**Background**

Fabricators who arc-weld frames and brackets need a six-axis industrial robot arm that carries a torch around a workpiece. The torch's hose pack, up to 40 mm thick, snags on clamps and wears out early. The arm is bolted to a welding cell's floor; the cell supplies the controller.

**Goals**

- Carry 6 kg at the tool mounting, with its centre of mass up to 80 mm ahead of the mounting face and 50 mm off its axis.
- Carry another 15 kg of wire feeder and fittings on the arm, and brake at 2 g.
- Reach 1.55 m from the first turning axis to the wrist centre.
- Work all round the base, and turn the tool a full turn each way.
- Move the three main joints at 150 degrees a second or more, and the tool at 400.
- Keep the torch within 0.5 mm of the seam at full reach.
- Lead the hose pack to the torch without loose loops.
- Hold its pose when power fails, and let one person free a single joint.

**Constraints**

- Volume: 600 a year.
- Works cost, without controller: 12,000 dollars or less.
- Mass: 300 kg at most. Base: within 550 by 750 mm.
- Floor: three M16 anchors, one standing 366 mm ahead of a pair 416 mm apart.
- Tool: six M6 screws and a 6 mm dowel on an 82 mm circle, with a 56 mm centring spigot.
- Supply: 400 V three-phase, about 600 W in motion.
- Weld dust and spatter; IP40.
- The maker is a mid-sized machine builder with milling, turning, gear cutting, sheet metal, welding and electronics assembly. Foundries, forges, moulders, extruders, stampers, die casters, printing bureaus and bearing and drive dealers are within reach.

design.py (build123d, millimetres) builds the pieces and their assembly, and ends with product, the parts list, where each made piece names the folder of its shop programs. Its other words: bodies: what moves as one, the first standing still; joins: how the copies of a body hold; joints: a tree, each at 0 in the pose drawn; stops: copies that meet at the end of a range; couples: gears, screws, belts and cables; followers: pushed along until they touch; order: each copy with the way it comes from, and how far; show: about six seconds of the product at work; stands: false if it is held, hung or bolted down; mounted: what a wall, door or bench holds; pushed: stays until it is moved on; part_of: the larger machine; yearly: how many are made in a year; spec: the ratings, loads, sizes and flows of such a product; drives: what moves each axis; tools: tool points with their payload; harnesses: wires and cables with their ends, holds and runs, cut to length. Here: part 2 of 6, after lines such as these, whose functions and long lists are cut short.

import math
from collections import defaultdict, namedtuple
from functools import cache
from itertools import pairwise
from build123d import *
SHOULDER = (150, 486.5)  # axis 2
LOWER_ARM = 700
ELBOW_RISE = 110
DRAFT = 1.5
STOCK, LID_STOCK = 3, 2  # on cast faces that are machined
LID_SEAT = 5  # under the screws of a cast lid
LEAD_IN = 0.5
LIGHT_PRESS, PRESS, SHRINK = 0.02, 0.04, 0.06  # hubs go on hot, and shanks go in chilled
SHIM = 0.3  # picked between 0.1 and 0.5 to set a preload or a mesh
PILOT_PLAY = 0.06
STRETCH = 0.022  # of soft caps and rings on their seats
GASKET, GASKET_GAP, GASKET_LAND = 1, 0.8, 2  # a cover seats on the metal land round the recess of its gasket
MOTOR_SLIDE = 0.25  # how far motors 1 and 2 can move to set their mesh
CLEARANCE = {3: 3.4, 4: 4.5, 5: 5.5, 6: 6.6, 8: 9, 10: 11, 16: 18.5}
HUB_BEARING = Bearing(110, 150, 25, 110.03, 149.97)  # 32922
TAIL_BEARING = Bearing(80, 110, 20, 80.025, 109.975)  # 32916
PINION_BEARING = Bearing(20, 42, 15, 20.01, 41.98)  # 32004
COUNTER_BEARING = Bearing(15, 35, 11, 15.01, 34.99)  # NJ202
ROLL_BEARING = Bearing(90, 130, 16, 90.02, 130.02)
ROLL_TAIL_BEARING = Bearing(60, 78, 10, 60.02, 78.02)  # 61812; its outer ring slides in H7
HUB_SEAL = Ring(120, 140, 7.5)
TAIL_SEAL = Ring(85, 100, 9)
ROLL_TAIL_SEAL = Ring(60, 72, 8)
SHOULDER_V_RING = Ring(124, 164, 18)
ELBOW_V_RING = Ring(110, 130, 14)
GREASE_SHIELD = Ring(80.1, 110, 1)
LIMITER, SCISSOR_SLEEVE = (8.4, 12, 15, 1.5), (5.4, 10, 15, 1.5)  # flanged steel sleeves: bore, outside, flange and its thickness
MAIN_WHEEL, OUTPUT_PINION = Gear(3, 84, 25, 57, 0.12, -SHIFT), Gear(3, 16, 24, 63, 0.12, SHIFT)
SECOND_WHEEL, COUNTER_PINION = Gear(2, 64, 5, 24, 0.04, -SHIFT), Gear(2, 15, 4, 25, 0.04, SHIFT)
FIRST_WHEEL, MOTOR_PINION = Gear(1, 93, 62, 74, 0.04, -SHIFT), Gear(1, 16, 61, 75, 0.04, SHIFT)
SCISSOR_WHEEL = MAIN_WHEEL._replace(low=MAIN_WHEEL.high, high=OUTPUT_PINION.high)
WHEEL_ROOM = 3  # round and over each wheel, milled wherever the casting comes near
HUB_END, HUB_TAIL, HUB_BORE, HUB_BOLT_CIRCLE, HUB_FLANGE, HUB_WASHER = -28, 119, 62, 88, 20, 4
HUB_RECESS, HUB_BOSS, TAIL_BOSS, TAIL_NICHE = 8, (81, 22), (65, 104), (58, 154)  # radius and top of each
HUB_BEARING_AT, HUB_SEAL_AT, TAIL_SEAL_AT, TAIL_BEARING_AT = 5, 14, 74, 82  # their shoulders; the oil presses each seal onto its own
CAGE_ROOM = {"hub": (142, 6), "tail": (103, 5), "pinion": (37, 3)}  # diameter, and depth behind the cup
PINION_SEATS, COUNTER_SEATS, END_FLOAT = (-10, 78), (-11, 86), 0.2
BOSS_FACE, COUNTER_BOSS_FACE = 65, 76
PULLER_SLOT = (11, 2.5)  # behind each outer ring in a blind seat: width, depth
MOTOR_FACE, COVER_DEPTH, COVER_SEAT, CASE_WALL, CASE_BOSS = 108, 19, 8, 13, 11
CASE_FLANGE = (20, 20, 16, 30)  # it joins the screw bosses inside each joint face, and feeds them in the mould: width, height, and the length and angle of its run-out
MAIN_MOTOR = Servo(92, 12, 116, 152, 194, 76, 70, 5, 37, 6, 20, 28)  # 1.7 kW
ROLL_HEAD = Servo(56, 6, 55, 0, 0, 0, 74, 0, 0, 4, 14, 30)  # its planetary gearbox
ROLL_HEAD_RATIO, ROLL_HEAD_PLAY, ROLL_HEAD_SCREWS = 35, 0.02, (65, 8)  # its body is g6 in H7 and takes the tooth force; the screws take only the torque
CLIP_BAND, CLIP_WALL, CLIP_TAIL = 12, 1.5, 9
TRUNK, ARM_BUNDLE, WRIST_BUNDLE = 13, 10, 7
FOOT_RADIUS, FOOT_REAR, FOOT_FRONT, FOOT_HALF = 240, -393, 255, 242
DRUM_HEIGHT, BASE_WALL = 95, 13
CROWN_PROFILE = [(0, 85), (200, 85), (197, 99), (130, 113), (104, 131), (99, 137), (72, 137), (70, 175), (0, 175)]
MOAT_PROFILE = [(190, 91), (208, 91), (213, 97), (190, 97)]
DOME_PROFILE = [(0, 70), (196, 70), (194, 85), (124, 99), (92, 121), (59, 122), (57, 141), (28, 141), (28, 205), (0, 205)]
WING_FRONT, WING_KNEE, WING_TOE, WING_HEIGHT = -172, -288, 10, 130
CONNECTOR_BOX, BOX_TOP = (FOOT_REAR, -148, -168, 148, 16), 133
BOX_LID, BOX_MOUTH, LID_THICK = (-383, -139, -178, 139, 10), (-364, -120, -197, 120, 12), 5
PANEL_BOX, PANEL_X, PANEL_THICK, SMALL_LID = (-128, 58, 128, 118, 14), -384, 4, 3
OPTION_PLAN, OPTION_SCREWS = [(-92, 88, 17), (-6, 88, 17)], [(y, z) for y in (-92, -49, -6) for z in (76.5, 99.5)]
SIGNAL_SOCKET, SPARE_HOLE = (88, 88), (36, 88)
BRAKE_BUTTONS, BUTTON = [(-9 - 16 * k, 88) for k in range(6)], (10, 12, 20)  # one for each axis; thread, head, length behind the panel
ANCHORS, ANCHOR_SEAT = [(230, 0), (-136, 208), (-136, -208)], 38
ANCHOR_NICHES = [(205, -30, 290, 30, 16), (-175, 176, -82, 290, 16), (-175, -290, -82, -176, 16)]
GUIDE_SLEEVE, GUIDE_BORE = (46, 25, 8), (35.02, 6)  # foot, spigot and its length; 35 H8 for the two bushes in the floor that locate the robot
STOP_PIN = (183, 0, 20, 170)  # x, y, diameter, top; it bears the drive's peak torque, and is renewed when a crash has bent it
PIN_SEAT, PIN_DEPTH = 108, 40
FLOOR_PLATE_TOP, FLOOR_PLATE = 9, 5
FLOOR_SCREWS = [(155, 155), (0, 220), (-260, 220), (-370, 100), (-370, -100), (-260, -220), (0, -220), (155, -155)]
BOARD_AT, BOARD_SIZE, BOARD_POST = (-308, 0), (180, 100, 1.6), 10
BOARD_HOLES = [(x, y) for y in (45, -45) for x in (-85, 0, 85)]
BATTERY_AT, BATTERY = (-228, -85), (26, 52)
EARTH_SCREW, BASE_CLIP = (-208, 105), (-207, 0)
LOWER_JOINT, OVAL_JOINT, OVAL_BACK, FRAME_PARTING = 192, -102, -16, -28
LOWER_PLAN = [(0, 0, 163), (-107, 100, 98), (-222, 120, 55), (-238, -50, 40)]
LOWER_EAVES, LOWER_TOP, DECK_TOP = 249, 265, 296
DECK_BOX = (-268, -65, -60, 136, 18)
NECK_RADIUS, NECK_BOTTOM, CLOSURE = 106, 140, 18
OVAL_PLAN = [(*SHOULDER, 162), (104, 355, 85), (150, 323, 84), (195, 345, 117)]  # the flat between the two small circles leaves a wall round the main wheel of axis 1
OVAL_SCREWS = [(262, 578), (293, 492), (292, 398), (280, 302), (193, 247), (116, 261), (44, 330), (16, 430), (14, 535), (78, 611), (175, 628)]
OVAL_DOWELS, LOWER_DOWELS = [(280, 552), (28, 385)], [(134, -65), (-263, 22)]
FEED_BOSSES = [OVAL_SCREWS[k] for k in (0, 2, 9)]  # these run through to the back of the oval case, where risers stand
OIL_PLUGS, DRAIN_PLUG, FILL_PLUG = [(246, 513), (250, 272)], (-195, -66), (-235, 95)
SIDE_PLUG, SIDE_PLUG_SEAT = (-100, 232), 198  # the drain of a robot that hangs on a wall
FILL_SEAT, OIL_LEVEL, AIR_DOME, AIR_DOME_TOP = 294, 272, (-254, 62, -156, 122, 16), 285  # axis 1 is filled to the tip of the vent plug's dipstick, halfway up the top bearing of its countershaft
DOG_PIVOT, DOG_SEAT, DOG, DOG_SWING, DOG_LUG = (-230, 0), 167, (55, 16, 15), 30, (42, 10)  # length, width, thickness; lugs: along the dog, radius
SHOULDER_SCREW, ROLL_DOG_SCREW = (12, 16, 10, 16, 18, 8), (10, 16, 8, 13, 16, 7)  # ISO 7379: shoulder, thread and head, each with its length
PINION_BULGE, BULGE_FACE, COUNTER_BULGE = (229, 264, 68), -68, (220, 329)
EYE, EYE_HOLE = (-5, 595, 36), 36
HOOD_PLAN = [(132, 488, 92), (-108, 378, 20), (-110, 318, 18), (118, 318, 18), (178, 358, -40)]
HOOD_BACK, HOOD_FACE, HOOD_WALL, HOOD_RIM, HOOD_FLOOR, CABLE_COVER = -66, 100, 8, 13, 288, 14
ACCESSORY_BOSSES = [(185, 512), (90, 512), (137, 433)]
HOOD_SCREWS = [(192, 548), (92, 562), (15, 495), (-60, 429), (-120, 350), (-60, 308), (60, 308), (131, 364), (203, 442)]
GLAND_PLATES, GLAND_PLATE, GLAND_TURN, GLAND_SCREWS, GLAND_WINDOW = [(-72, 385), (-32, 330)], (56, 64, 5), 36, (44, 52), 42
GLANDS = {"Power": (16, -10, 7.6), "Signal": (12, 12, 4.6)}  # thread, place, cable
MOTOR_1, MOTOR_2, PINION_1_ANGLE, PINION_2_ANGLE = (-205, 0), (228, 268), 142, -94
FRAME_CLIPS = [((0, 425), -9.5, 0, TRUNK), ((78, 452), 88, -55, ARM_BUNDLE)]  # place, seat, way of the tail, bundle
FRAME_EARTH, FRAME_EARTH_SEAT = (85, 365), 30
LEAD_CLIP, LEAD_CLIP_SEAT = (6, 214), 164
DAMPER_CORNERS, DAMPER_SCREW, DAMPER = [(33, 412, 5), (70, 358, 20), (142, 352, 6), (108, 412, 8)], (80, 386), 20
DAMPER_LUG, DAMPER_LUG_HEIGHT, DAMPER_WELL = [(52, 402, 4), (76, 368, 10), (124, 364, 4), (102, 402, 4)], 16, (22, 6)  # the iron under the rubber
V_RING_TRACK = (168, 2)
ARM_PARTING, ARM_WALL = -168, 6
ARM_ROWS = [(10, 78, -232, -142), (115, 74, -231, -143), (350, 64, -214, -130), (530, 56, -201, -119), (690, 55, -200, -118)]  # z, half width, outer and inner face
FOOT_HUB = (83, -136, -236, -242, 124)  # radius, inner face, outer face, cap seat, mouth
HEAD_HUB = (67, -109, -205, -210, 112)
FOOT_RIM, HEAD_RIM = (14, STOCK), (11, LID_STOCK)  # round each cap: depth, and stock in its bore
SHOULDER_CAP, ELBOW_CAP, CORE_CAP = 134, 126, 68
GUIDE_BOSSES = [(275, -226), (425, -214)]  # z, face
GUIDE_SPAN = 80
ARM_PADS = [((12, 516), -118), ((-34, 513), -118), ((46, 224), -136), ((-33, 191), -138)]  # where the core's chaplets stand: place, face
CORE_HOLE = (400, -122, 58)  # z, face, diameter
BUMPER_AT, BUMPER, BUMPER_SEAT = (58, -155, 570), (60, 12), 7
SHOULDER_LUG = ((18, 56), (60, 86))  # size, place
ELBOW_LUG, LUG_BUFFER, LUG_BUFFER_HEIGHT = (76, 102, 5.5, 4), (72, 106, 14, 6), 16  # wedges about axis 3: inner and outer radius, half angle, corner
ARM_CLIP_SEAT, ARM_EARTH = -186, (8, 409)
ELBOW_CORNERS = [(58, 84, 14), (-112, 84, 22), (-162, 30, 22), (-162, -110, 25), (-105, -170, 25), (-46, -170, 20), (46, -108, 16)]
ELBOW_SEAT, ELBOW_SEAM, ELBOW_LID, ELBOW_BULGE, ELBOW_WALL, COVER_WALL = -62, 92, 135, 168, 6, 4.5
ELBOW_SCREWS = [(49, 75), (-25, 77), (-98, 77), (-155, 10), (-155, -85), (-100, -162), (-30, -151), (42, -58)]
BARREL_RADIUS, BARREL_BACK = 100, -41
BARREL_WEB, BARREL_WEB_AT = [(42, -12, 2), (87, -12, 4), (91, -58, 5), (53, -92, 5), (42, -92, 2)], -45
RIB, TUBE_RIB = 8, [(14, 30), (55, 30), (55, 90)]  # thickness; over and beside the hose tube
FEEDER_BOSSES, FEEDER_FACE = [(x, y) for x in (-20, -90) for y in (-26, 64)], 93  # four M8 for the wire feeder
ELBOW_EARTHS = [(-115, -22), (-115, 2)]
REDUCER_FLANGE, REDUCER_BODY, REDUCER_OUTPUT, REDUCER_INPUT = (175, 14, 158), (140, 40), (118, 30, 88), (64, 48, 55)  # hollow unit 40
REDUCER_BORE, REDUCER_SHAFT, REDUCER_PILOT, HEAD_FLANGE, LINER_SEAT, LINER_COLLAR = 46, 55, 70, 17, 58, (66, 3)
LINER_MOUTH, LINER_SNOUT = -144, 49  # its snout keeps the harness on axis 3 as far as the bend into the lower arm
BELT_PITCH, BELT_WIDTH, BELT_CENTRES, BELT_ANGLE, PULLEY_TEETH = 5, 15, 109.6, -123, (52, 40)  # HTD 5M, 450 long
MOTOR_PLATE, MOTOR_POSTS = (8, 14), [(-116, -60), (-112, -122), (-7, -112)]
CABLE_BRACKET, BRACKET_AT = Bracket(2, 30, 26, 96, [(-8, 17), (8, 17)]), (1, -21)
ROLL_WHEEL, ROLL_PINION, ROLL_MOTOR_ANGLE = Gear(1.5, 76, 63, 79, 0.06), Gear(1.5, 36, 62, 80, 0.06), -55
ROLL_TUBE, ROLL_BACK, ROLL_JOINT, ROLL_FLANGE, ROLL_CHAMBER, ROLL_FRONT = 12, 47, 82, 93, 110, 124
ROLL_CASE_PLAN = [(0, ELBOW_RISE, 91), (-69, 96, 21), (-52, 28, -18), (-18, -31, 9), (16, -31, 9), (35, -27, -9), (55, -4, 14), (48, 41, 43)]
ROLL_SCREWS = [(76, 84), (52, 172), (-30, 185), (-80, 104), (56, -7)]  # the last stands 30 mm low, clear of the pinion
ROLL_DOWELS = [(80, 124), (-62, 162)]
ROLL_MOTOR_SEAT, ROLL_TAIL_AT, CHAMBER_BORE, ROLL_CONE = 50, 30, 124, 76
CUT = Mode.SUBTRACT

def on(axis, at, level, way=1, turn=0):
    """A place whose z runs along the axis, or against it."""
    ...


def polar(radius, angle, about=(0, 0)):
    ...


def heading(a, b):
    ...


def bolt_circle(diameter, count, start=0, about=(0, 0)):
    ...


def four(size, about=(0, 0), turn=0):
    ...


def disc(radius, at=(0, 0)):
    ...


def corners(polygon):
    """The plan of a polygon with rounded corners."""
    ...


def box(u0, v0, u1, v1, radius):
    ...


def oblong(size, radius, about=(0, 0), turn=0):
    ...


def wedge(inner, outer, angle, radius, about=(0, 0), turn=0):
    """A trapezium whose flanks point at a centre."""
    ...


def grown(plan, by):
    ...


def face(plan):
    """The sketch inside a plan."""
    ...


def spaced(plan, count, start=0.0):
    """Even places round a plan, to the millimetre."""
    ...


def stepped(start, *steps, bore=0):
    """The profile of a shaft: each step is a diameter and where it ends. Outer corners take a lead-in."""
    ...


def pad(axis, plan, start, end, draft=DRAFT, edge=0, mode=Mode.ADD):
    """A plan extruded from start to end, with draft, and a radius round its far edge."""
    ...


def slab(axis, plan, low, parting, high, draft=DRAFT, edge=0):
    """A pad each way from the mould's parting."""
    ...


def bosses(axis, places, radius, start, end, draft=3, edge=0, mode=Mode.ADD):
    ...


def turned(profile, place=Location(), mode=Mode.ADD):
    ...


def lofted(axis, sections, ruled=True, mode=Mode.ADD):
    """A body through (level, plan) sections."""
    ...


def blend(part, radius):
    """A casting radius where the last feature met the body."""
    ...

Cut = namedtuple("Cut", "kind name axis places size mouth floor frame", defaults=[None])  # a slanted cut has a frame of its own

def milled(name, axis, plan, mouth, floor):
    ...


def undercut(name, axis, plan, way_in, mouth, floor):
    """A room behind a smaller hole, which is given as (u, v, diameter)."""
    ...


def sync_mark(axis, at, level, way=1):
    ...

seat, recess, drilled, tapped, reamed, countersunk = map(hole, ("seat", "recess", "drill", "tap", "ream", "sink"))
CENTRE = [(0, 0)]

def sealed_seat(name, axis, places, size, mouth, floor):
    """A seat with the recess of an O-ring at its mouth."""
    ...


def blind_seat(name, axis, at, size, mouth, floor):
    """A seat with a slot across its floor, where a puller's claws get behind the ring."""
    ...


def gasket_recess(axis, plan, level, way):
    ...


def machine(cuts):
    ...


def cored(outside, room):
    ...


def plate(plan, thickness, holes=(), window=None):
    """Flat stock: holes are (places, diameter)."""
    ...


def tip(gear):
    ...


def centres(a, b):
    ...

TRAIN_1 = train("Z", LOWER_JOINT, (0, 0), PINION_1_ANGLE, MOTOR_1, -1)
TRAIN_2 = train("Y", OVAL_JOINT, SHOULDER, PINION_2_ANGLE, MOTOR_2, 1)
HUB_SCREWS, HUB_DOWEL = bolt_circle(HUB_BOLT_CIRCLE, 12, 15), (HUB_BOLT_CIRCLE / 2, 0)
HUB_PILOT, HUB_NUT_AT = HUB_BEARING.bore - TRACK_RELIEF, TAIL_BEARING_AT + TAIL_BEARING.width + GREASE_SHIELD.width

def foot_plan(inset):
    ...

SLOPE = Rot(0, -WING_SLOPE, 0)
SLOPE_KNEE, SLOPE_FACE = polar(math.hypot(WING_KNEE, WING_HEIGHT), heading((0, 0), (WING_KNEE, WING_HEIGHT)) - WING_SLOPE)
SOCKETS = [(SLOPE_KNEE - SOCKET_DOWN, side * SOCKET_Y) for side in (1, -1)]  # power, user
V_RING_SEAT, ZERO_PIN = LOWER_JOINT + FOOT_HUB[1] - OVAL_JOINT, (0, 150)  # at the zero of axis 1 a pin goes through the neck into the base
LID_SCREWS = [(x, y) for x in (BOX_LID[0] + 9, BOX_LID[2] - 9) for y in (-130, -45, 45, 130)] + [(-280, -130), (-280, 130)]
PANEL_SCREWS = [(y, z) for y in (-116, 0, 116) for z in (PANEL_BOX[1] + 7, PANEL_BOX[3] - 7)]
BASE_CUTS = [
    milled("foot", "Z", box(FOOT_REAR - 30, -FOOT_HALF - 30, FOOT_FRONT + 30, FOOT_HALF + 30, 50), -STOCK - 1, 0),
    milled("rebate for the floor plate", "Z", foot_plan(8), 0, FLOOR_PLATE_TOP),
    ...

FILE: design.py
@cache
def base_outside():
    with BuildPart() as wings:
        lofted("Z", [(-STOCK, box(FOOT_REAR - 0.5, -FOOT_HALF, WING_FRONT + 6, FOOT_HALF, 10)), (WING_TOE, box(FOOT_REAR, 0.6 - FOOT_HALF, WING_FRONT + 5.4, FOOT_HALF - 0.6, 10)),
                     (WING_HEIGHT, box(WING_KNEE, 7 - FOOT_HALF, WING_FRONT, FOOT_HALF - 7, 10))])
        fillet(wings.faces().sort_by(Axis.Z)[-1].edges(), 4)
    with BuildPart() as base:
        pad("Z", [(0, 0, FOOT_RADIUS), (-200, FOOT_RADIUS - 20, 20), (-200, 20 - FOOT_RADIUS, 20)], -STOCK, DRUM_HEIGHT, 3, edge=9)
        turned(MOAT_PROFILE, mode=CUT)
        turned(CROWN_PROFILE)
        add(wings.part)
        blend(base, 4)
        pad("Z", grown(box(*CONNECTOR_BOX), -0.5), -STOCK, BOX_TOP + STOCK, 2.5)
        blend(base, 4)
        for niche in ANCHOR_NICHES:
            pad("Z", box(*niche), WING_HEIGHT + 5, ANCHOR_SEAT + 2, 2, edge=4, mode=CUT)
        pad("Z", box(200, -27, FOOT_FRONT, 27, 12), -STOCK, ANCHOR_SEAT + 1, 3, edge=3)
        bosses("Z", [STOP_PIN[:2]], 21, 88, PIN_SEAT + 2, 8)
        blend(base, 2)
        with BuildPart(mode=Mode.PRIVATE) as ledges:  # under the sockets
            for x, y in SOCKETS:
                pad("Z", oblong((12, 62), 4, (x - 78, y)), SLOPE_FACE - 2, SLOPE_FACE + 4, 10, edge=1.5)
        add(SLOPE * ledges.part)
    return base.part


@cache
def base_room():
    inner = FOOT_HALF - BASE_WALL - 3
    with BuildPart() as room:
        pad("Z", [(0, 0, FOOT_RADIUS - BASE_WALL), (-200, 207, 20), (-200, -207, 20)], -STOCK - 1, DRUM_HEIGHT - BASE_WALL, 3, edge=6)
        turned(DOME_PROFILE)
        lofted("Z", [(-STOCK - 1, box(-378, -inner, -186, inner, 10)), (WING_TOE - 1, box(-375, -inner, -186, inner, 10)), (WING_HEIGHT - 12, box(-281, 6 - inner, -186, inner - 6, 10))])
        pad("Z", box(-376, -134, -184, 134, 10), -STOCK - 1, BOX_TOP - 19, 2)
        pad("Z", box(*BOX_MOUTH), 100, BOX_TOP + 30, 0)
        pad("X", box(-108, 72, 108, 104, 8), -360, PANEL_X, 0)
        pad("X", grown(box(*PANEL_BOX), 1.5), PANEL_X, FOOT_REAR - 15, 0)
        for niche in ANCHOR_NICHES:
            pad("Z", grown(box(*niche), 9), -10, WING_HEIGHT, 0, mode=CUT)
        for angle in (35, 90, -35, -90):
            pad("Z", oblong((175, 10), 3, polar(150, angle), angle), 150, 45, 0, mode=CUT)  # ribs
        bosses("Z", FLOOR_SCREWS, 11, -10, 28, 0, mode=CUT)
        bosses("Z", [STOP_PIN[:2]], 23, 100, PIN_SEAT - PIN_DEPTH - 12, mode=CUT)
    return room.part


def make_base():
    with BuildPart() as base:
        add(cored(base_outside(), base_room()))
        machine(BASE_CUTS)
    return base.part


def clip_screw(at, bundle, turn):
    """Where the screw of a P-clip stands."""
    return polar(bundle / 2 + CLIP_TAIL, turn, at)


BOARD_SCREWS = [(BOARD_AT[0] - y, BOARD_AT[1] + x) for x, y in BOARD_HOLES]
FLOOR_PLATE_CUTS = [tapped("board posts", "Z", BOARD_SCREWS, 3, FLOOR_PLATE, -2),
                    tapped("clips and earth", "Z", [clip_screw(BASE_CLIP, TRUNK, 90), clip_screw(BATTERY_AT, BATTERY[0], 0), EARTH_SCREW], 5, FLOOR_PLATE, -2)]
GUIDE_SLEEVE_PROFILE = [(CLEARANCE[16] / 2, GUIDE_BORE[1]), (GUIDE_BORE[0] / 2, GUIDE_BORE[1]), (GUIDE_BORE[0] / 2, 0, 1),
                        *stepped(0, (GUIDE_SLEEVE[0], FLOOR_PLATE_TOP), (GUIDE_SLEEVE[1] + PRESS, FLOOR_PLATE_TOP + GUIDE_SLEEVE[2]), bore=CLEARANCE[16])[1:]]
STOP_PIN_PROFILE = stepped(-PIN_DEPTH, (STOP_PIN[2] + LIGHT_PRESS, STOP_PIN[3] - PIN_SEAT))


def make_floor_plate():
    with BuildPart() as floor:
        plate(foot_plan(9), FLOOR_PLATE, [(FLOOR_SCREWS, CLEARANCE[6]), (ANCHORS, 64)])
        machine(FLOOR_PLATE_CUTS)
    return floor.part


def make_box_lid():
    with BuildPart() as lid:
        plate(box(*BOX_LID), LID_THICK, [(LID_SCREWS, CLEARANCE[6])])
    return lid.part


def gasket(plan, screws, band):
    with BuildPart() as seal:
        with BuildSketch():
            add(face(plan))
            add(face(grown(plan, -band)), mode=CUT)
            with Locations(*screws):
                Circle(6.5)
                Circle(CLEARANCE[6] / 2, mode=CUT)
            add(face(plan), mode=Mode.INTERSECT)
        extrude(amount=GASKET)
    return seal.part


def sunk_gasket(plan, screws, band):
    """It lies inside a cover's land, and is free to bulge inward."""
    return gasket(grown(plan, -GASKET_LAND - 0.3), screws, band)


def make_box_gasket():
    return sunk_gasket(box(*BOX_LID), LID_SCREWS, 7)


GUARD_HOLES = [(OPTION_SCREWS, CLEARANCE[4]), (BRAKE_BUTTONS, BUTTON[1] + 0.8)]
PANEL_CUTS = [tapped("option plate screws", "Z", OPTION_SCREWS, 4, PANEL_THICK, -2)]


def make_connector_panel():
    with BuildPart() as panel:
        plate(box(*PANEL_BOX), PANEL_THICK, [(PANEL_SCREWS, CLEARANCE[5]), ([SIGNAL_SOCKET], 20.3), ([SPARE_HOLE], 16.3), (BRAKE_BUTTONS, BUTTON[0] + 0.3)])
        machine(PANEL_CUTS)
    return panel.part


def make_panel_gasket():
    return gasket(box(*PANEL_BOX), PANEL_SCREWS, 8)


def make_option_plate():
    """The brake buttons lie sunk in its holes, where a fingertip reaches them and a boot does not."""
    with BuildPart() as blank:
        plate(OPTION_PLAN, SMALL_LID, GUARD_HOLES)
    return blank.part


def make_option_gasket():
    with BuildPart() as seal:
        plate(OPTION_PLAN, GASKET, GUARD_HOLES)
    return seal.part


def make_stop_pin():
    with BuildPart() as pin:
        turned(STOP_PIN_PROFILE)
    return pin.part


def make_guide_sleeve():
    with BuildPart() as foot:
        turned(GUIDE_SLEEVE_PROFILE)
    return foot.part


def make_measurement_board():
    with BuildPart() as board:
        with BuildSketch():
            Rectangle(*BOARD_SIZE[:2])
            with Locations(*BOARD_HOLES):
                Circle(1.6, mode=CUT)
        extrude(amount=BOARD_SIZE[2])
    return board.part


# ======== Frame
LOWER_SCREWS = spaced(grown(LOWER_PLAN, -11), 16, 0.02)
OVAL_FACE, DRAIN_SEAT = OVAL_JOINT - COVER_DEPTH, LOWER_JOINT - CLOSURE + 2


def motor_screws(motor, at):
    return four((2 * motor.holes, 2 * motor.holes), at)


def wheel_room(name, gears, at, gear, mouth, floor):
    return recess(name, gears.axis, [at], round(tip(gear) + 2 * WHEEL_ROOM), gears.joint + mouth, gears.joint + floor)


def case_cuts(gears, plan, screws, dowels):
    axis, at = gears.axis, gears.joint
    shoulder, cup, cup_end = (*gears.hub, TAIL_SEAL.outside - 6), at + TAIL_BEARING_AT, at + TAIL_BEARING_AT + TAIL_BEARING.width - 3
    return [
        milled("joint face", axis, grown(plan, 1), at - STOCK - 1, at),
        *WHEEL_ROOMS[gears],
        recess("tail bearing boss", axis, [gears.hub], 134, at + BOSS_FACE - STOCK, at + BOSS_FACE),
        seat("tail seal", axis, [gears.hub], TAIL_SEAL.outside, at + BOSS_FACE, at + TAIL_SEAL_AT),
        recess("way for the hub", axis, [gears.hub], shoulder[2], at + TAIL_SEAL_AT, at + TAIL_BOSS[1] + 2),
        undercut("tail cage room", axis, disc(CAGE_ROOM["tail"][0] / 2, gears.hub), shoulder, cup - CAGE_ROOM["tail"][1], cup),
        undercut("tail bearing", axis, disc(TAIL_BEARING.housing / 2, gears.hub), shoulder, cup, cup_end),
        undercut("lead-in and shield gap", axis, disc(GREASE_SHIELD.outside / 2 + LEAD_IN, gears.hub), shoulder, cup_end, at + TAIL_BOSS[1] + 1),
        wheel_room("first wheel room", gears, gears.counter, FIRST_WHEEL, FIRST_WHEEL.low, COUNTER_BOSS_FACE),
        recess("pinion boss", axis, [gears.pinion], 74, at + BOSS_FACE - STOCK, at + BOSS_FACE),
        *blind_seat("pinion cup", axis, gears.pinion, PINION_BEARING.housing, at + BOSS_FACE, at + PINION_SEATS[1]),
        recess("pinion cage room", axis, [gears.pinion], CAGE_ROOM["pinion"][0], at + PINION_SEATS[1], at + PINION_SEATS[1] + CAGE_ROOM["pinion"][1]),
        *blind_seat("countershaft ring", axis, gears.counter, COUNTER_BEARING.housing, at + COUNTER_BOSS_FACE, at + COUNTER_SEATS[1]),
        recess("countershaft relief", axis, [gears.counter], 28, at + COUNTER_SEATS[1], at + COUNTER_SEATS[1] + 1),
        tapped("cover screws", axis, screws, 10, at, at + 20),
        reamed("dowels", axis, dowels, 8, at, at + 12),
        milled("motor face", axis, oblong((104, 104), 11, gears.motor), at + MOTOR_FACE + STOCK + 1, at + MOTOR_FACE),
        *sealed_seat("motor pilot", axis, [gears.motor], MAIN_MOTOR.pilot + 2 * MOTOR_SLIDE, at + MOTOR_FACE, at + MOTOR_FACE - MAIN_MOTOR.nose - 1),
        recess("way for the motor pinion", axis, [gears.motor], 32, at + MOTOR_FACE - MAIN_MOTOR.nose - 1, at + 74),
        tapped("motor screws", axis, motor_screws(MAIN_MOTOR, gears.motor), 6, at + MOTOR_FACE, at + MOTOR_FACE - 15)]


def cover_cuts(gears, plan, screws, dowels, niche):
    axis, at = gears.axis, gears.joint
    track, cage = at - COVER_DEPTH + V_RING_TRACK[1], at + HUB_BEARING_AT + CAGE_ROOM["hub"][1]
    return [
        Cut("rim", "joint face", axis, grown(plan, 6), (*gears.hub, HUB_BOSS[0]), at + STOCK + 1, at),
        milled("hub boss", axis, disc(HUB_BOSS[0] + 2, gears.hub), at + HUB_BOSS[1] + STOCK, at + HUB_BOSS[1]),
        recess("V-ring track", axis, [gears.hub], V_RING_TRACK[0], at - COVER_DEPTH - 1, track),
        seat("hub bearing", axis, [gears.hub], HUB_BEARING.housing, track, at + HUB_BEARING_AT),
        recess("hub cage room", axis, [gears.hub], CAGE_ROOM["hub"][0], at + HUB_BEARING_AT, cage),
        seat("hub seal", axis, [gears.hub], HUB_SEAL.outside, at + HUB_BOSS[1], at + HUB_SEAL_AT),
        recess("way for the hub", axis, [gears.hub], HUB_SEAL.outside - 10, at + HUB_SEAL_AT, cage - 1),
        *blind_seat("pinion cup", axis, gears.pinion, PINION_BEARING.housing, at, at + PINION_SEATS[0] - SHIM),
        recess("pinion cage room", axis, [gears.pinion], CAGE_ROOM["pinion"][0], at + PINION_SEATS[0] - SHIM, at + PINION_SEATS[0] - CAGE_ROOM["pinion"][1]),
        *blind_seat("countershaft ring", axis, gears.counter, COUNTER_BEARING.housing, at, at + COUNTER_SEATS[0] - END_FLOAT),
        recess("countershaft relief", axis, [gears.counter], 28, at + COUNTER_SEATS[0] - END_FLOAT, at + COUNTER_SEATS[0] - 1),
        reamed("dowels", axis, dowels, 8.02, at, at - COVER_DEPTH - 1),
        recess("screw seats", axis, screws, niche, at - COVER_DEPTH - 1, at - COVER_SEAT),
        drilled("cover screws", axis, screws, CLEARANCE[10], at, at - COVER_SEAT - 1)]


WHEEL_ROOMS = {TRAIN_1: [wheel_room("main wheel room", TRAIN_1, TRAIN_1.hub, MAIN_WHEEL, 0, BOSS_FACE)],
               TRAIN_2: [wheel_room("second wheel room", TRAIN_2, TRAIN_2.pinion, SECOND_WHEEL, 0, SECOND_WHEEL.high + WHEEL_ROOM)]}
PINION_TOP, COUNTER_TOP = LOWER_JOINT + PINION_SEATS[1] + 8, LOWER_JOINT + COUNTER_SEATS[1] + PULLER_SLOT[1]
PINION_VENT = heading(TRAIN_1.pinion, TRAIN_1.counter)
FRAME_POSTS = [*((clip_screw(at, bundle, turn), level) for at, level, turn, bundle in FRAME_CLIPS), (FRAME_EARTH, FRAME_EARTH_SEAT)]
FRAME_CUTS = [
    *case_cuts(TRAIN_1, LOWER_PLAN, LOWER_SCREWS, LOWER_DOWELS),
    *case_cuts(TRAIN_2, OVAL_PLAN, OVAL_SCREWS, OVAL_DOWELS),
    recess("filler seat", "Z", [FILL_PLUG], 24, DECK_TOP + 1, FILL_SEAT),
    tapped("filler", "Z", [FILL_PLUG], 12, FILL_SEAT, AIR_DOME_TOP - 4),
    milled("vent of the upper countershaft seat", "Z", [(*polar(r, heading(TRAIN_1.counter, FILL_PLUG), TRAIN_1.counter), 3.5) for r in (1, 32)], LOWER_JOINT + COUNTER_BOSS_FACE, COUNTER_TOP),
    recess("room over the upper pinion seat", "Z", [TRAIN_1.pinion], CAGE_ROOM["pinion"][0], LOWER_JOINT + PINION_SEATS[1], PINION_TOP),
    milled("vent groove in the pinion boss", "Z", [(*polar(r, PINION_VENT, TRAIN_1.pinion), 3.5) for r in (30.5, 38)], LOWER_JOINT + BOSS_FACE - STOCK, PINION_TOP - 1),
    undercut("vent of the upper pinion seat", "Z", [(*TRAIN_1.pinion, 16), (*polar(13, PINION_VENT, TRAIN_1.pinion), 16)],
             (*TRAIN_1.pinion, CAGE_ROOM["pinion"][0]), PINION_TOP - 5.5, PINION_TOP - 0.5),
    milled("cable cover face", "Y", box(-160, DECK_TOP + 2, 280, 620, 26), HOOD_FACE + STOCK + 1, HOOD_FACE),
    tapped("cable cover screws", "Y", HOOD_SCREWS, 6, HOOD_FACE, HOOD_FACE - 13),
    recess("side plug seat", "Y", [SIDE_PLUG], 34, SIDE_PLUG_SEAT + STOCK, SIDE_PLUG_SEAT),
    tapped("side plug", "Y", [SIDE_PLUG], 12, SIDE_PLUG_SEAT, SIDE_PLUG_SEAT - 19),
    *(cut for at, level in FRAME_POSTS for cut in (recess("clip or earth seat", "Y", [at], 26, level + STOCK, level), tapped("clip or earth screw", "Y", [at], 5, level, level - 9))),
    tapped("lead clip screw", "X", [clip_screw(LEAD_CLIP, TRUNK, -90)], 5, LEAD_CLIP_SEAT, LEAD_CLIP_SEAT - 9),
    *(cut for at in GLAND_PLATES for cut in (
        milled("gland plate seat", "Y", oblong((66, 74), 11, at, GLAND_TURN), HOOD_BACK - STOCK, HOOD_BACK),
        recess("gland window", "Y", [at], GLAND_WINDOW, HOOD_BACK, HOOD_BACK + 12),
        tapped("gland plate screws", "Y", four(GLAND_SCREWS, at, GLAND_TURN), 4, HOOD_BACK, HOOD_BACK + 10)))]
LOWER_COVER_CUTS = [*cover_cuts(TRAIN_1, LOWER_PLAN, LOWER_SCREWS, LOWER_DOWELS, 28),
                    recess("drain seat", "Z", [DRAIN_PLUG], 24, LOWER_JOINT - CLOSURE - 1, DRAIN_SEAT),
                    tapped("drain", "Z", [DRAIN_PLUG], 12, DRAIN_SEAT, LOWER_JOINT + 3.5),
                    recess("dog seat", "Z", [DOG_PIVOT], 30, DOG_SEAT - STOCK, DOG_SEAT),
                    tapped("dog screw", "Z", [DOG_PIVOT], SHOULDER_SCREW[2], DOG_SEAT, DOG_SEAT + SHOULDER_SCREW[3] + 2.5),
                    reamed("sync mark", "Y", [ZERO_PIN], 6, NECK_RADIUS + 1, NECK_RADIUS - 15)]

OVAL_COVER_CUTS = [*cover_cuts(TRAIN_2, OVAL_PLAN, OVAL_SCREWS, OVAL_DOWELS, 31),
                   recess("plug seats", "Y", OIL_PLUGS, 28, OVAL_FACE - 1, OVAL_FACE + 3),
                   tapped("oil plugs", "Y", OIL_PLUGS, 12, OVAL_FACE + 3, OVAL_JOINT + 3.5),
                   recess("damper well", "Y", [DAMPER_SCREW], DAMPER_WELL[0], OVAL_FACE - DAMPER_LUG_HEIGHT - 1, OVAL_FACE - DAMPER_WELL[1]),
                   tapped("damper screw", "Y", [DAMPER_SCREW], 8, OVAL_FACE - DAMPER_WELL[1], OVAL_FACE + 10),
                   tapped("optional stop", "Y", [(178, 347)], 8, OVAL_FACE, OVAL_FACE + 13),
                   sync_mark("Y", polar(FOOT_HUB[0] + 9, 180, SHOULDER), OVAL_FACE, -1)]


@cache
def oval_case():
    with BuildPart() as case:
        pad("Y", grown(OVAL_PLAN, 2), FRAME_PARTING, OVAL_JOINT - STOCK)
        pad("Y", grown(OVAL_PLAN, 2), FRAME_PARTING, OVAL_BACK, 5, edge=10)
        bosses("Y", [COUNTER_BULGE], 33, OVAL_BACK - 2, OVAL_BACK + 10, 8, edge=3)
        bosses("Y", [SHOULDER], TAIL_BOSS[0], OVAL_BACK - 2, OVAL_JOINT + TAIL_BOSS[1])
    return case.part


def hood_plan(floor):
    """The hood's outline, carried down to a floor."""
    return [(u, floor + radius if v < 330 else v, radius) for u, v, radius in HOOD_PLAN]


@cache
def frame_outside():
    with BuildPart() as frame:
        pad("Z", LOWER_PLAN, LOWER_JOINT - STOCK, LOWER_TOP)
        chamfer(frame.faces().sort_by(Axis.Z)[-1].edges(), LOWER_TOP - LOWER_EAVES)
        fillet([edge for edge in frame.edges() if edge.bounding_box().size.Z < 0.1 and edge.center().Z > LOWER_JOINT], 8)
        pad("Y", grown(OVAL_PLAN, 2), OVAL_JOINT - 2, -150, -DRAFT, mode=CUT)  # room for the oval cover
        pad("Z", box(*DECK_BOX), 235, DECK_TOP, 3, edge=5)
        blend(frame, 4)
        pad("Z", oblong((100, 100), 10, MOTOR_1), DECK_TOP - 2, LOWER_JOINT + MOTOR_FACE + STOCK, 3)
        add(oval_case())
        slab("Y", grown(hood_plan(240), 3), HOOD_BACK - 2, FRAME_PARTING, HOOD_FACE + STOCK, 1.2)
        pad("Y", [PINION_BULGE], FRAME_PARTING, BULGE_FACE, 2, edge=6)
        pad("Y", [PINION_BULGE], FRAME_PARTING, OVAL_BACK + 6, 2, edge=6)
        pad("Y", oblong((100, 100), 10, MOTOR_2), FRAME_PARTING, OVAL_JOINT + MOTOR_FACE + STOCK, 2)
        pad("X", oblong((18, 30), 3, (LEAD_CLIP[0], LEAD_CLIP[1] - 6)), 155, LEAD_CLIP_SEAT, 3)
        bosses("Y", [SIDE_PLUG], 16, SIDE_PLUG_SEAT - 10, SIDE_PLUG_SEAT + 2, 8)
        slab("Y", [EYE, (75, 555, 78)], FRAME_PARTING - 9, FRAME_PARTING, FRAME_PARTING + 9, 5, edge=4)
        turned([(0, -10), (EYE_HOLE / 2 + 2, -10), (EYE_HOLE / 2, 0), (EYE_HOLE / 2 + 2, 10), (0, 10)], on("Y", EYE[:2], FRAME_PARTING), CUT)
    return frame.part


def bearing_bosses(gears, roof):
    for at, radius, level in ((gears.hub, 66, BOSS_FACE - 2), (gears.pinion, 35, BOSS_FACE - 1.5), (gears.counter, 28, COUNTER_BOSS_FACE - 2)):
        bosses(gears.axis, [at], radius, gears.joint + roof, gears.joint + level, 1, mode=CUT)


def case_flange(gears, plan):
    width, height, run_out, angle = CASE_FLANGE
    foot, top, mouth = gears.joint - STOCK - 1, gears.joint + height, grown(plan, -width)
    with BuildPart() as flange:
        pad(gears.axis, plan, foot, top + run_out, 0)
        pad(gears.axis, mouth, foot, top, 0, mode=CUT)
        pad(gears.axis, mouth, top, top + run_out, -angle, mode=CUT)
    add(flange.part, mode=CUT)


@cache
def frame_rooms():
    with BuildPart() as lower:
        pad("Z", grown(LOWER_PLAN, -CASE_WALL), LOWER_JOINT - STOCK - 1, LOWER_TOP - 10, edge=12)
        case_flange(TRAIN_1, LOWER_PLAN)
        pad("Z", grown(box(*DECK_BOX), -12), 240, HOOD_FLOOR - 10, edge=4)
        pad("Y", grown(OVAL_PLAN, 9), OVAL_JOINT + 32, -150, 0, mode=CUT)
        pad("Z", disc(tip(MAIN_WHEEL) / 2), LOWER_JOINT, LOWER_JOINT + SCISSOR_WHEEL.high + WHEEL_ROOM, 0)
        pad("Z", box(*AIR_DOME), OIL_LEVEL, AIR_DOME_TOP, edge=3)
        bearing_bosses(TRAIN_1, 100)
        bosses("Z", LOWER_SCREWS + LOWER_DOWELS, CASE_BOSS, LOWER_JOINT - 5, LOWER_JOINT + 32, 0, 5, CUT)
    with BuildPart() as oval:
        pad("Y", grown(OVAL_PLAN, 1 - CASE_WALL), OVAL_JOINT - STOCK - 1, OVAL_BACK - 9, 0, edge=6)
        case_flange(TRAIN_2, OVAL_PLAN)
        bearing_bosses(TRAIN_2, 80)
        bosses("Y", OVAL_SCREWS + OVAL_DOWELS, CASE_BOSS + 1, OVAL_JOINT - 5, OVAL_JOINT + 32, 0, 5, CUT)
        bosses("Y", FEED_BOSSES, CASE_BOSS + 1, OVAL_JOINT - 5, OVAL_BACK, 0, mode=CUT)
        pad("Y", grown([PINION_BULGE], -12), BULGE_FACE + 10, OVAL_BACK - 12, 0)
        pad("Z", disc(158), 230, LOWER_TOP - 3, 0, mode=CUT)  # wall between the two oil baths
        pad("Z", disc(TAIL_NICHE[0] + HOOD_WALL), 240, LOWER_JOINT + TAIL_NICHE[1] + HOOD_WALL, 0, edge=10, mode=CUT)
    with BuildPart() as hood:
        pad("Y", grown(hood_plan(HOOD_FLOOR - HOOD_WALL), -HOOD_WALL), HOOD_BACK + 9, HOOD_FACE - 10, 0)
        pad("Y", grown(HOOD_PLAN, -HOOD_RIM), HOOD_FACE - 12, HOOD_FACE + STOCK + 1, 0)
        add(oval_case(), mode=CUT)
        pad("Y", box(SHOULDER[0] + 10, 390, 240, 540, 3), OVAL_BACK - 2, OVAL_JOINT + TAIL_BOSS[1] - 1, mode=CUT)  # joins the tail boss to the wall
        bosses("Y", HOOD_SCREWS, 8.5, HOOD_FACE + 5, HOOD_FACE - 20, 0, mode=CUT)
        for at in GLAND_PLATES:
            bosses("Y", four(GLAND_SCREWS, at, GLAND_TURN), 6, HOOD_BACK, HOOD_BACK + 14, mode=CUT)
        for at, level in FRAME_POSTS:
            bosses("Y", [at], 13, HOOD_BACK, level + 2, 1, mode=CUT)
        pad("Z", disc(TAIL_BOSS[0]), HOOD_FLOOR - 1, LOWER_JOINT + TAIL_BOSS[1], 0, mode=CUT)
        pad("Z", disc(TAIL_NICHE[0]), LOWER_JOINT + TAIL_BOSS[1], LOWER_JOINT + TAIL_NICHE[1], 0, edge=4)  # room to lift the upper bearing of axis 1 out
    return [lower.part, oval.part, hood.solids().sort_by(SortBy.VOLUME)[-1]]


def make_frame():
    with BuildPart() as frame:
        add(cored(frame_outside(), frame_rooms()))
        machine(FRAME_CUTS)
    return frame.part


def cover_hub(gears):
    """The boss of the hub bearing and its cast opening."""
    place = on(gears.axis, gears.hub, gears.joint)
    radius, top = HUB_BOSS[0] - 0.5, HUB_BOSS[1] + 2
    turned([(0, 0), (radius, 0), (radius - 1, top), (0, top)], place)
    turned([(0, -COVER_DEPTH - 1), (72, -COVER_DEPTH - 1), (71, -COVER_DEPTH / 2), (62, STOCK), (63, top + 1), (0, top + 1)], place, CUT)


@cache
def lower_cover_casting():
    with BuildPart() as cover:
        pad("Z", LOWER_PLAN, LOWER_JOINT + STOCK, LOWER_JOINT - CLOSURE, 2, edge=3)
        pad("Z", disc(NECK_RADIUS + 1), LOWER_JOINT - 5, NECK_BOTTOM, edge=3)
        blend(cover, 3)
        pad("Z", disc(NECK_RADIUS - 12), NECK_BOTTOM - 1, LOWER_JOINT - COVER_DEPTH, 5, edge=5, mode=CUT)
        bosses("Z", [DOG_PIVOT], 13, LOWER_JOINT - CLOSURE + 1, DOG_SEAT - 2)
        for side in (1, -1):  # a lug with a gusset behind it
            lug = polar(DOG[1] / 2 + DOG_LUG[1], side * (DOG_SWING + 90), polar(DOG_LUG[0], side * DOG_SWING, DOG_PIVOT))
            pad("Z", [(*lug, DOG_LUG[1] + 0.2), (*polar(30, side * (DOG_SWING + 110), lug), DOG_LUG[1] - 2)], LOWER_JOINT - CLOSURE + 1, DOG_SEAT - SHOULDER_SCREW[1], edge=2)
        cover_hub(TRAIN_1)
    return cover.part


def make_lower_cover():
    with BuildPart() as cover:
        add(lower_cover_casting())
        machine(LOWER_COVER_CUTS)
    return cover.part


def make_stop_dog():
    with BuildPart() as dog:
        plate([(0, 0, DOG[1] / 2), (DOG[0], 0, DOG[1] / 2)], DOG[2])
        plate(disc(13), DOG[2])
        Hole(SHOULDER_SCREW[0] / 2 + 0.25)
    return dog.part


@cache
def oval_cover_casting():
    with BuildPart() as cover:
        pad("Y", grown(OVAL_PLAN, -1), OVAL_JOINT + STOCK, OVAL_FACE, 4, edge=7)
        pad("Y", corners(DAMPER_LUG), OVAL_FACE, OVAL_FACE - DAMPER_LUG_HEIGHT, 3, edge=2)
        pad("Y", [(*OVAL_SCREWS[0], 14), (*OVAL_DOWELS[0], 11)], OVAL_FACE - 1, OVAL_JOINT - COVER_SEAT - 3, 5, mode=CUT)
        cover_hub(TRAIN_2)
    return cover.part


def make_oval_cover():
    with BuildPart() as cover:
        add(oval_cover_casting())
        machine(OVAL_COVER_CUTS)
    return cover.part


def screw_niches(plan, screws, radius, top):
    """A niche for each screw of a lid, open to its rim."""
    rim = face(grown(plan, 12)).outer_wire()
    for at in screws:
        pad("Y", [(*at, radius), (*tuple(rim.closest_points(Vector(at))[0])[:2], radius + 1)], top + 1, LID_SEAT + LID_STOCK, 2, mode=CUT)


def lid_outside(plan, screws, height):
    """A cast lid whose joint face is y = 0."""
    pad("Y", plan, -LID_STOCK, height, 6, edge=3.5)
    screw_niches(plan, screws, 9, height)


def lid_cuts(plan, screws):
    return [milled("joint face", "Y", grown(plan, 20), -STOCK, 0), gasket_recess("Y", plan, 0, 1), drilled("screw holes", "Y", screws, CLEARANCE[6], 0, LID_SEAT + STOCK),
            recess("screw seats", "Y", screws, 17, LID_SEAT + STOCK, LID_SEAT)]


CABLE_COVER_CUTS = [*lid_cuts(HOOD_PLAN, HOOD_SCREWS), tapped("accessory holes", "Y", ACCESSORY_BOSSES, 8, CABLE_COVER + 8, CABLE_COVER - 1)]


@cache
def cable_cover_outside():
    with BuildPart() as cover:
        lid_outside(HOOD_PLAN, HOOD_SCREWS, CABLE_COVER)
        bosses("Y", ACCESSORY_BOSSES, 12, CABLE_COVER - 1, CABLE_COVER + 8, 8, 1.5)
        blend(cover, 2)
    return cover.part


@cache
def cable_cover_room():
    with BuildPart() as room:
        pad("Y", grown(HOOD_PLAN, -COVER_WALL - 1), -STOCK, CABLE_COVER - COVER_WALL, 6, edge=3)
        bosses("Y", HOOD_SCREWS, 14, CABLE_COVER, -4, mode=CUT)
        bosses("Y", ACCESSORY_BOSSES, 11, CABLE_COVER, 3, mode=CUT)
    return room.part


def make_cable_cover():
    with BuildPart() as cover:
        add(cored(cable_cover_outside(), cable_cover_room()))
        machine(CABLE_COVER_CUTS)
    return cover.part


def make_frame_gasket():
    return sunk_gasket(HOOD_PLAN, HOOD_SCREWS, 4)


GLAND_PLATE_CUTS = [tapped("gland", "Z", [(place, 0)], thread, GLAND_PLATE[2], -3) for thread, place, _ in GLANDS.values()]


def make_gland_gasket():
    with BuildPart() as seal:
        plate(oblong(GLAND_PLATE, 4), GASKET, [(four(GLAND_SCREWS), CLEARANCE[4]), (CENTRE, GLAND_WINDOW)])
    return seal.part


def make_gland_plate():
    with BuildPart() as lid:
        plate(oblong(GLAND_PLATE, 4), GLAND_PLATE[2], [(four(GLAND_SCREWS), CLEARANCE[4])])
        machine(GLAND_PLATE_CUTS)
    return lid.part


def screw_well(seat_at, top):
    """The moulded hole and counterbore of a rubber block, whose floor the sleeve's flange squeezes by a tenth."""
    r, flange, floor = LIMITER[1] / 2, LIMITER[2] / 2, round(1.11 * (seat_at - LIMITER[3]), 1)
    return [(0, 0), (r, 0), (r + 0.2, floor), (flange + 0.1, floor), (flange + 0.3, top), (0, top)]


def damper_plan(polygon):
    return [(u - DAMPER_SCREW[0], v - DAMPER_SCREW[1], radius) for u, v, radius in corners(polygon)]


def damper_hollow():
    with BuildPart() as hollow:
        pad("Z", damper_plan(DAMPER_LUG), 0, DAMPER_LUG_HEIGHT, 3, edge=2)
        pad("Z", disc(DAMPER_WELL[0] / 2 - 0.2), DAMPER_LUG_HEIGHT, DAMPER_WELL[1], mode=CUT)
    return hollow.part


def make_damper():
    """A cap on the oval cover's lug: the arm squeezes the rubber against the iron."""
    with BuildPart() as damper:
        pad("Z", damper_plan(DAMPER_CORNERS), 0, DAMPER, 3, edge=3)
        add(damper_hollow(), mode=CUT)
        turned(screw_well(BUMPER_SEAT, DAMPER - DAMPER_WELL[1]), Pos(0, 0, DAMPER_WELL[1]), CUT)
    return damper.part


# ======== Lower arm
HEAD = (0, LOWER_ARM)
FOOT_SEAT = OVAL_JOINT + HUB_END
HEAD_SEAT = ELBOW_SEAT - REDUCER_OUTPUT[1]
HEAD_SCREWS, REDUCER_DOWEL = bolt_circle(REDUCER_OUTPUT[2], 12, about=HEAD), (REDUCER_OUTPUT[2] / 2, 15)
ARM_CLIP = (-7, CORE_HOLE[0] - 12)
LUG_TOP, LUG_RADIUS = HEAD_SEAT - 8, sum(ELBOW_LUG[:2]) / 2
LOWER_ARM_CUTS = [
    milled("shoulder face", "Y", disc(66), FOOT_SEAT + HUB_RECESS + STOCK + 1, FOOT_SEAT + HUB_RECESS),
    seat("hub pilot", "Y", CENTRE, HUB_PILOT + PILOT_PLAY, FOOT_SEAT + HUB_RECESS, FOOT_SEAT),
    reamed("hub dowel", "Y", [HUB_DOWEL], 6.02, FOOT_SEAT, FOOT_SEAT - 8),
    recess("cable way", "Y", CENTRE, HUB_BORE, FOOT_SEAT, FOOT_SEAT - HUB_FLANGE - 4),
    drilled("hub screws", "Y", HUB_SCREWS, CLEARANCE[10], FOOT_SEAT, FOOT_SEAT - HUB_FLANGE - 4),
    milled("elbow spigot", "Y", disc(64, HEAD), HEAD_SEAT + 6, HEAD_SEAT + 2.5),
    Cut("rim", "elbow face", "Y", disc(64, HEAD), (*HEAD, (REDUCER_PILOT - PILOT_PLAY) / 2), HEAD_SEAT + 2.5, HEAD_SEAT),
    seat("liner seat", "Y", [HEAD], LINER_SEAT, HEAD_SEAT + 2.5, HEAD_SEAT - HEAD_FLANGE - 4),
    drilled("elbow screws", "Y", HEAD_SCREWS, CLEARANCE[6], HEAD_SEAT, HEAD_SEAT - HEAD_FLANGE - 4),
    reamed("elbow dowel", "Y", [polar(*REDUCER_DOWEL, HEAD)], 6.02, HEAD_SEAT, HEAD_SEAT - 8),
    recess("core cap face", "Y", [(0, CORE_HOLE[0])], 84, CORE_HOLE[1] + STOCK, CORE_HOLE[1]),
    seat("core cap", "Y", [(0, CORE_HOLE[0])], CORE_HOLE[2], CORE_HOLE[1], CORE_HOLE[1] - 16),
    recess("clip and earth seat", "Y", [(0, CORE_HOLE[0])], 48, ARM_CLIP_SEAT + STOCK, ARM_CLIP_SEAT),
    tapped("clip and earth screws", "Y", [clip_screw(ARM_CLIP, ARM_BUNDLE, 0), ARM_EARTH], 5, ARM_CLIP_SEAT, ARM_CLIP_SEAT - 9),
    *(cut for at, hub, flange, size in (((0, 0), FOOT_HUB, FOOT_SEAT - HUB_FLANGE, 112), (HEAD, HEAD_HUB, HEAD_SEAT - HEAD_FLANGE, 102)) for cut in (
        milled("cap face", "Y", disc(hub[0], at), hub[3] - STOCK, hub[3]),
        seat("cap seat", "Y", [at], hub[4], hub[3], hub[3] + 16),
        recess("screw face", "Y", [at], size, flange - STOCK - 1, flange))),
    recess("liner collar", "Y", [HEAD], LINER_COLLAR[0] + 0.5, HEAD_SEAT - HEAD_FLANGE, HEAD_SEAT - HEAD_FLANGE + LINER_COLLAR[1]),
    *(tapped("hose guide holes", "Y", [(-GUIDE_SPAN / 2, z), (GUIDE_SPAN / 2, z)], 8, level, level + 10) for z, level in GUIDE_BOSSES),
    milled("bumper seat", "X", oblong((84, 84), 11, BUMPER_AT[1:]), BUMPER_AT[0] + 4, BUMPER_AT[0]),
    *(sync_mark("X", (hub[1] - 8, z), -hub[0], -1) for hub, z in ((FOOT_HUB, 0), (HEAD_HUB, LOWER_ARM))),
    tapped("bumper screw", "X", [BUMPER_AT[1:]], 8, BUMPER_AT[0], BUMPER_AT[0] - 16)]


def arm_sections(wall):
    return [(z, corners([(half - 6 - wall, outer + wall, 11 - wall), (half - wall, ARM_PARTING, 8), (half - 6 - wall, inner - wall, 11 - wall),
                         (wall + 6 - half, inner - wall, 11 - wall), (wall - half, ARM_PARTING, 8), (wall + 6 - half, outer + wall, 11 - wall)])) for z, half, outer, inner in ARM_ROWS]


@cache
def lower_arm_outside():
    with BuildPart() as arm:
        lofted("Z", arm_sections(0), ruled=False)
        slab("Y", disc(FOOT_HUB[0] + 1), FOOT_HUB[2], ARM_PARTING, FOOT_HUB[1], edge=3)
        blend(arm, 4)
        slab("Y", disc(HEAD_HUB[0] + 1, HEAD), HEAD_HUB[2], ARM_PARTING, HEAD_HUB[1], edge=3)
        blend(arm, 4)
        pad("Y", disc(SHOULDER_V_RING.bore / 2 + 0.2), FOOT_HUB[1] - 2, FOOT_SEAT + HUB_RECESS + STOCK, 1)
        pad("Y", disc(73), FOOT_HUB[2] + 2, FOOT_HUB[3] - 2, 8)
        pad("Y", disc(63.5, HEAD), HEAD_HUB[2] + 2, HEAD_HUB[3] - 2, 3)
        pad("Y", disc(ELBOW_V_RING.bore / 2 + 0.2, HEAD), HEAD_HUB[1] - 2, HEAD_SEAT + 5, 1)
        for z, level in GUIDE_BOSSES:
            bosses("Y", [(-GUIDE_SPAN / 2, z), (GUIDE_SPAN / 2, z)], 14, level + 12, level, 10, 1.5)
            blend(arm, 2)
        bosses("Y", [(0, CORE_HOLE[0])], 40, CORE_HOLE[1] - 12, CORE_HOLE[1] + 2, 10)
        for at, level in ARM_PADS:
            bosses("Y", [at], 10, level - 4, level, 20)
        slab("Y", box(35, BUMPER_AT[2] - 32, BUMPER_AT[0] + STOCK, BUMPER_AT[2] + 32, 5), BUMPER_AT[1] - 31, ARM_PARTING, BUMPER_AT[1] + 31)
        for side in (1, -1):  # stop lugs
            pad("Y", oblong(SHOULDER_LUG[0], 6, (side * SHOULDER_LUG[1][0], SHOULDER_LUG[1][1])), -154, FOOT_SEAT + 2, 2, edge=2)
        pad("Y", wedge(*ELBOW_LUG, HEAD, -90), -122, LUG_TOP, 1, edge=2)
    return arm.part


@cache
def lower_arm_room():
    with BuildPart() as room:
        lofted("Z", arm_sections(ARM_WALL), ruled=False)
        for at, hub, (rim, stock), flange in (((0, 0), FOOT_HUB, FOOT_RIM, FOOT_SEAT - HUB_FLANGE - STOCK), (HEAD, HEAD_HUB, HEAD_RIM, HEAD_SEAT - HEAD_FLANGE - STOCK)):
            wide, mouth = hub[0] - 7, hub[4] / 2 - stock
            pad("Y", disc(wide + 3, at), flange - 5, -80, 0, mode=CUT)
            turned([(0, hub[3] - 25), (mouth - 1, hub[3] - 25), (mouth, hub[3] + rim), (wide, hub[3] + rim), (wide, flange - 7), (wide - 9, flange), (26, flange), (25, hub[1] + 45), (0, hub[1] + 45)], on("Y", at, 0))
        pad("Y", disc(CORE_HOLE[2] / 2 - 2, (0, CORE_HOLE[0])), -150, CORE_HOLE[1] + 28)
        bosses("Y", [clip_screw(ARM_CLIP, ARM_BUNDLE, 0), ARM_EARTH], 9, -212, ARM_CLIP_SEAT + 1.5, mode=CUT)
        for z, level in GUIDE_BOSSES:
            bosses("Y", [(-GUIDE_SPAN / 2, z), (GUIDE_SPAN / 2, z)], 8.5, level, level + 19, mode=CUT)
    return room.part


def make_lower_arm():
    with BuildPart() as arm:
        add(cored(lower_arm_outside(), lower_arm_room()))
        machine(LOWER_ARM_CUTS)
    return arm.part


CAP_WALL, CAP_SKIRT, CAP_HEIGHT = 2.5, 8, 3.5


def cap_profile(diameter, mouth):
    r, grip = diameter / 2, mouth / 2 * (1 + STRETCH)
    return [(0, CAP_HEIGHT - CAP_WALL), (grip - CAP_WALL, CAP_HEIGHT - CAP_WALL), (grip - CAP_WALL + 0.3, -CAP_SKIRT), (mouth / 2 - 0.1, -CAP_SKIRT), (grip, -2.9),
            (grip, 0), (r, 0), (r - 0.04, 2), (r - 1.6, CAP_HEIGHT), (0, CAP_HEIGHT)]


def revolved(profile, cuts=()):
    with BuildPart() as piece:
        turned(profile)
        machine(cuts)
    return piece.part


def make_shoulder_cap():
    return revolved(cap_profile(SHOULDER_CAP, FOOT_HUB[4]))


def make_elbow_cap():
    return revolved(cap_profile(ELBOW_CAP, HEAD_HUB[4]))


def make_core_cap():
    return revolved(cap_profile(CORE_CAP, CORE_HOLE[2]))


def make_bumper():
    with BuildPart() as bumper:
        pad("Z", oblong((BUMPER[0], BUMPER[0]), 10), 0, BUMPER[1], 12, edge=4)
        turned(screw_well(BUMPER_SEAT, BUMPER[1]), mode=CUT)
    return bumper.part


def make_lug_buffer():
    """A rubber ring, stretched over the lug that the elbow's stop meets."""
    with BuildPart() as ring:
        pad("Z", wedge(*LUG_BUFFER, (-LUG_RADIUS, 0)), 0, LUG_BUFFER_HEIGHT, 1, edge=1)
        pad("Z", grown(wedge(*ELBOW_LUG, (-LUG_RADIUS, 0)), -0.4), LUG_BUFFER_HEIGHT, 0, 0.5, mode=CUT)
    return ring.part


LINER_AT, LINER_RADIUS = HEAD_SEAT - HEAD_FLANGE, LINER_SEAT / 2 - 0.1
LINER_PROFILE = [(19.5, LINER_MOUTH, 3), (LINER_SNOUT / 2, LINER_MOUTH, LEAD_IN), (LINER_SNOUT / 2, LINER_AT - 5),
                 (LINER_RADIUS, LINER_AT - 5, LEAD_IN), (LINER_RADIUS, LINER_AT), (LINER_COLLAR[0] / 2, LINER_AT), (LINER_COLLAR[0] / 2, LINER_AT + LINER_COLLAR[1]),
                 (LINER_RADIUS, LINER_AT + LINER_COLLAR[1]), (LINER_RADIUS, HEAD_SEAT - 3, LEAD_IN),
                 (REDUCER_BORE / 2 - 1, HEAD_SEAT - 3), (REDUCER_BORE / 2 - 1, MOTOR_PLATE[0] - 1, LEAD_IN), (19.5, MOTOR_PLATE[0] - 1, 1)]


def make_head_washer():
    with BuildPart() as washer:
        plate(disc(50.7), HUB_WASHER, [(bolt_circle(REDUCER_OUTPUT[2], 12), CLEARANCE[6]), (CENTRE, LINER_SEAT + 0.7)])
    return washer.part


def make_cable_liner():
    return revolved(LINER_PROFILE)


# ======== Elbow
ROLL_AXIS = (0, ELBOW_RISE)
ROLL_MOTOR_AT = polar(centres(ROLL_WHEEL, ROLL_PINION), ROLL_MOTOR_ANGLE, ROLL_AXIS)
GEARBOX_SCREWS = bolt_circle(*ROLL_HEAD_SCREWS, about=ROLL_MOTOR_AT)
BRACKET_SCREWS = [(BRACKET_AT[0] + u, BRACKET_AT[1] - v) for u, v in CABLE_BRACKET.holes]
ELBOW_MOTOR_AT = polar(BELT_CENTRES, BELT_ANGLE)
REDUCER_SCREWS = bolt_circle(REDUCER_FLANGE[2], 12)
ROLL_BEARING_END = ROLL_JOINT + ROLL_BEARING.width
ROLL_FACE_PLAN = grown(ROLL_CASE_PLAN, 2)
ELBOW_HOUSING_CUTS = [
    milled("reducer face", "Y", disc(BARREL_RADIUS + 2), ELBOW_SEAT - STOCK - 1, ELBOW_SEAT),
    seat("reducer", "Y", CENTRE, REDUCER_BODY[0], ELBOW_SEAT, ELBOW_SEAT + REDUCER_BODY[1] + 1),
    tapped("reducer screws", "Y", REDUCER_SCREWS, 6, ELBOW_SEAT, ELBOW_SEAT + 15.5),
    milled("cover face", "Y", grown(corners(ELBOW_CORNERS), 14), ELBOW_SEAM + STOCK + 1, ELBOW_SEAM),
    tapped("cover screws", "Y", ELBOW_SCREWS, 6, ELBOW_SEAM, ELBOW_SEAM - 13),
    recess("motor and earth posts", "Y", MOTOR_POSTS + ELBOW_EARTHS, 24, MOTOR_PLATE[0] + STOCK, MOTOR_PLATE[0]),
    tapped("motor plate screws", "Y", MOTOR_POSTS, 8, MOTOR_PLATE[0], MOTOR_PLATE[0] - 17),
    tapped("earth screws", "Y", ELBOW_EARTHS, 5, MOTOR_PLATE[0], MOTOR_PLATE[0] - 9),
    recess("feeder seats", "Z", FEEDER_BOSSES, 28, FEEDER_FACE + STOCK, FEEDER_FACE),
    tapped("feeder screws", "Z", FEEDER_BOSSES, 8, FEEDER_FACE, FEEDER_FACE - 14),
    milled("gear case face", "X", ROLL_FACE_PLAN, BARREL_RADIUS, ROLL_JOINT),
    recess("wheel room", "X", [ROLL_AXIS], tip(ROLL_WHEEL) + 3, ROLL_JOINT, ROLL_WHEEL.low - 2),
    seat("tail bearing", "X", [ROLL_AXIS], ROLL_TAIL_BEARING.housing, ROLL_WHEEL.low - 2, ROLL_TAIL_AT),
    seat("tail seal", "X", [ROLL_AXIS], ROLL_TAIL_SEAL.outside, ROLL_TAIL_AT, ROLL_TAIL_AT - 10),
    recess("hose way", "X", [ROLL_AXIS], 63, ROLL_TAIL_AT - 10, ROLL_TUBE - 1),
    recess("pinion room", "X", [ROLL_MOTOR_AT], ROLL_HEAD.pilot + 1, ROLL_JOINT, ROLL_MOTOR_SEAT),
    seat("motor pilot", "X", [ROLL_MOTOR_AT], ROLL_HEAD.size, ROLL_MOTOR_SEAT, ROLL_MOTOR_SEAT - 15),
    tapped("motor screws", "X", GEARBOX_SCREWS, 4, ROLL_MOTOR_SEAT, ROLL_MOTOR_SEAT - 9.5),
    tapped("gear cover screws", "X", ROLL_SCREWS, 8, ROLL_JOINT, ROLL_JOINT - 17),
    reamed("dowels", "X", ROLL_DOWELS, 6, ROLL_JOINT, ROLL_JOINT - 9)]

@cache
def elbow_housing_outside():
    with BuildPart() as housing:
        pad("X", ROLL_CASE_PLAN, ROLL_JOINT + STOCK, ROLL_BACK, edge=6)
        pad("X", disc(48, ROLL_AXIS), ROLL_BACK + 2, ROLL_TUBE, 3, edge=5)
        blend(housing, 4)
        pad("Y", corners([(x, ELBOW_RISE + r, 1) for x, r in TUBE_RIB]), -RIB / 2, RIB / 2, 0)
        pad("Z", corners([(x, r, 1) for x, r in TUBE_RIB]), ELBOW_RISE - RIB, ELBOW_RISE, 0)
        pad("Y", disc(BARREL_RADIUS + 4), ELBOW_SEAT - STOCK, -110, 0, mode=CUT)
        pad("Y", corners(ELBOW_CORNERS), ELBOW_SEAM + STOCK, ELBOW_SEAT + 5, 1, edge=6)
        pad("Y", disc(BARREL_RADIUS), ELBOW_SEAT - STOCK, BARREL_BACK, 2, edge=3)
        pad("Y", disc(78), ELBOW_SEAT, ELBOW_SEAT + 48, 1, edge=3)
        pad("Y", corners(BARREL_WEB), BARREL_WEB_AT, BARREL_WEB_AT + RIB, 0, edge=1.5)
        pad("X", box(0, -38, 50, 20, 8), 45, ROLL_JOINT - 3, 4, edge=3)  # over the cable passage
        bosses("Z", FEEDER_BOSSES, 13, FEEDER_FACE - 15, FEEDER_FACE + 2, 5)
    return housing.part
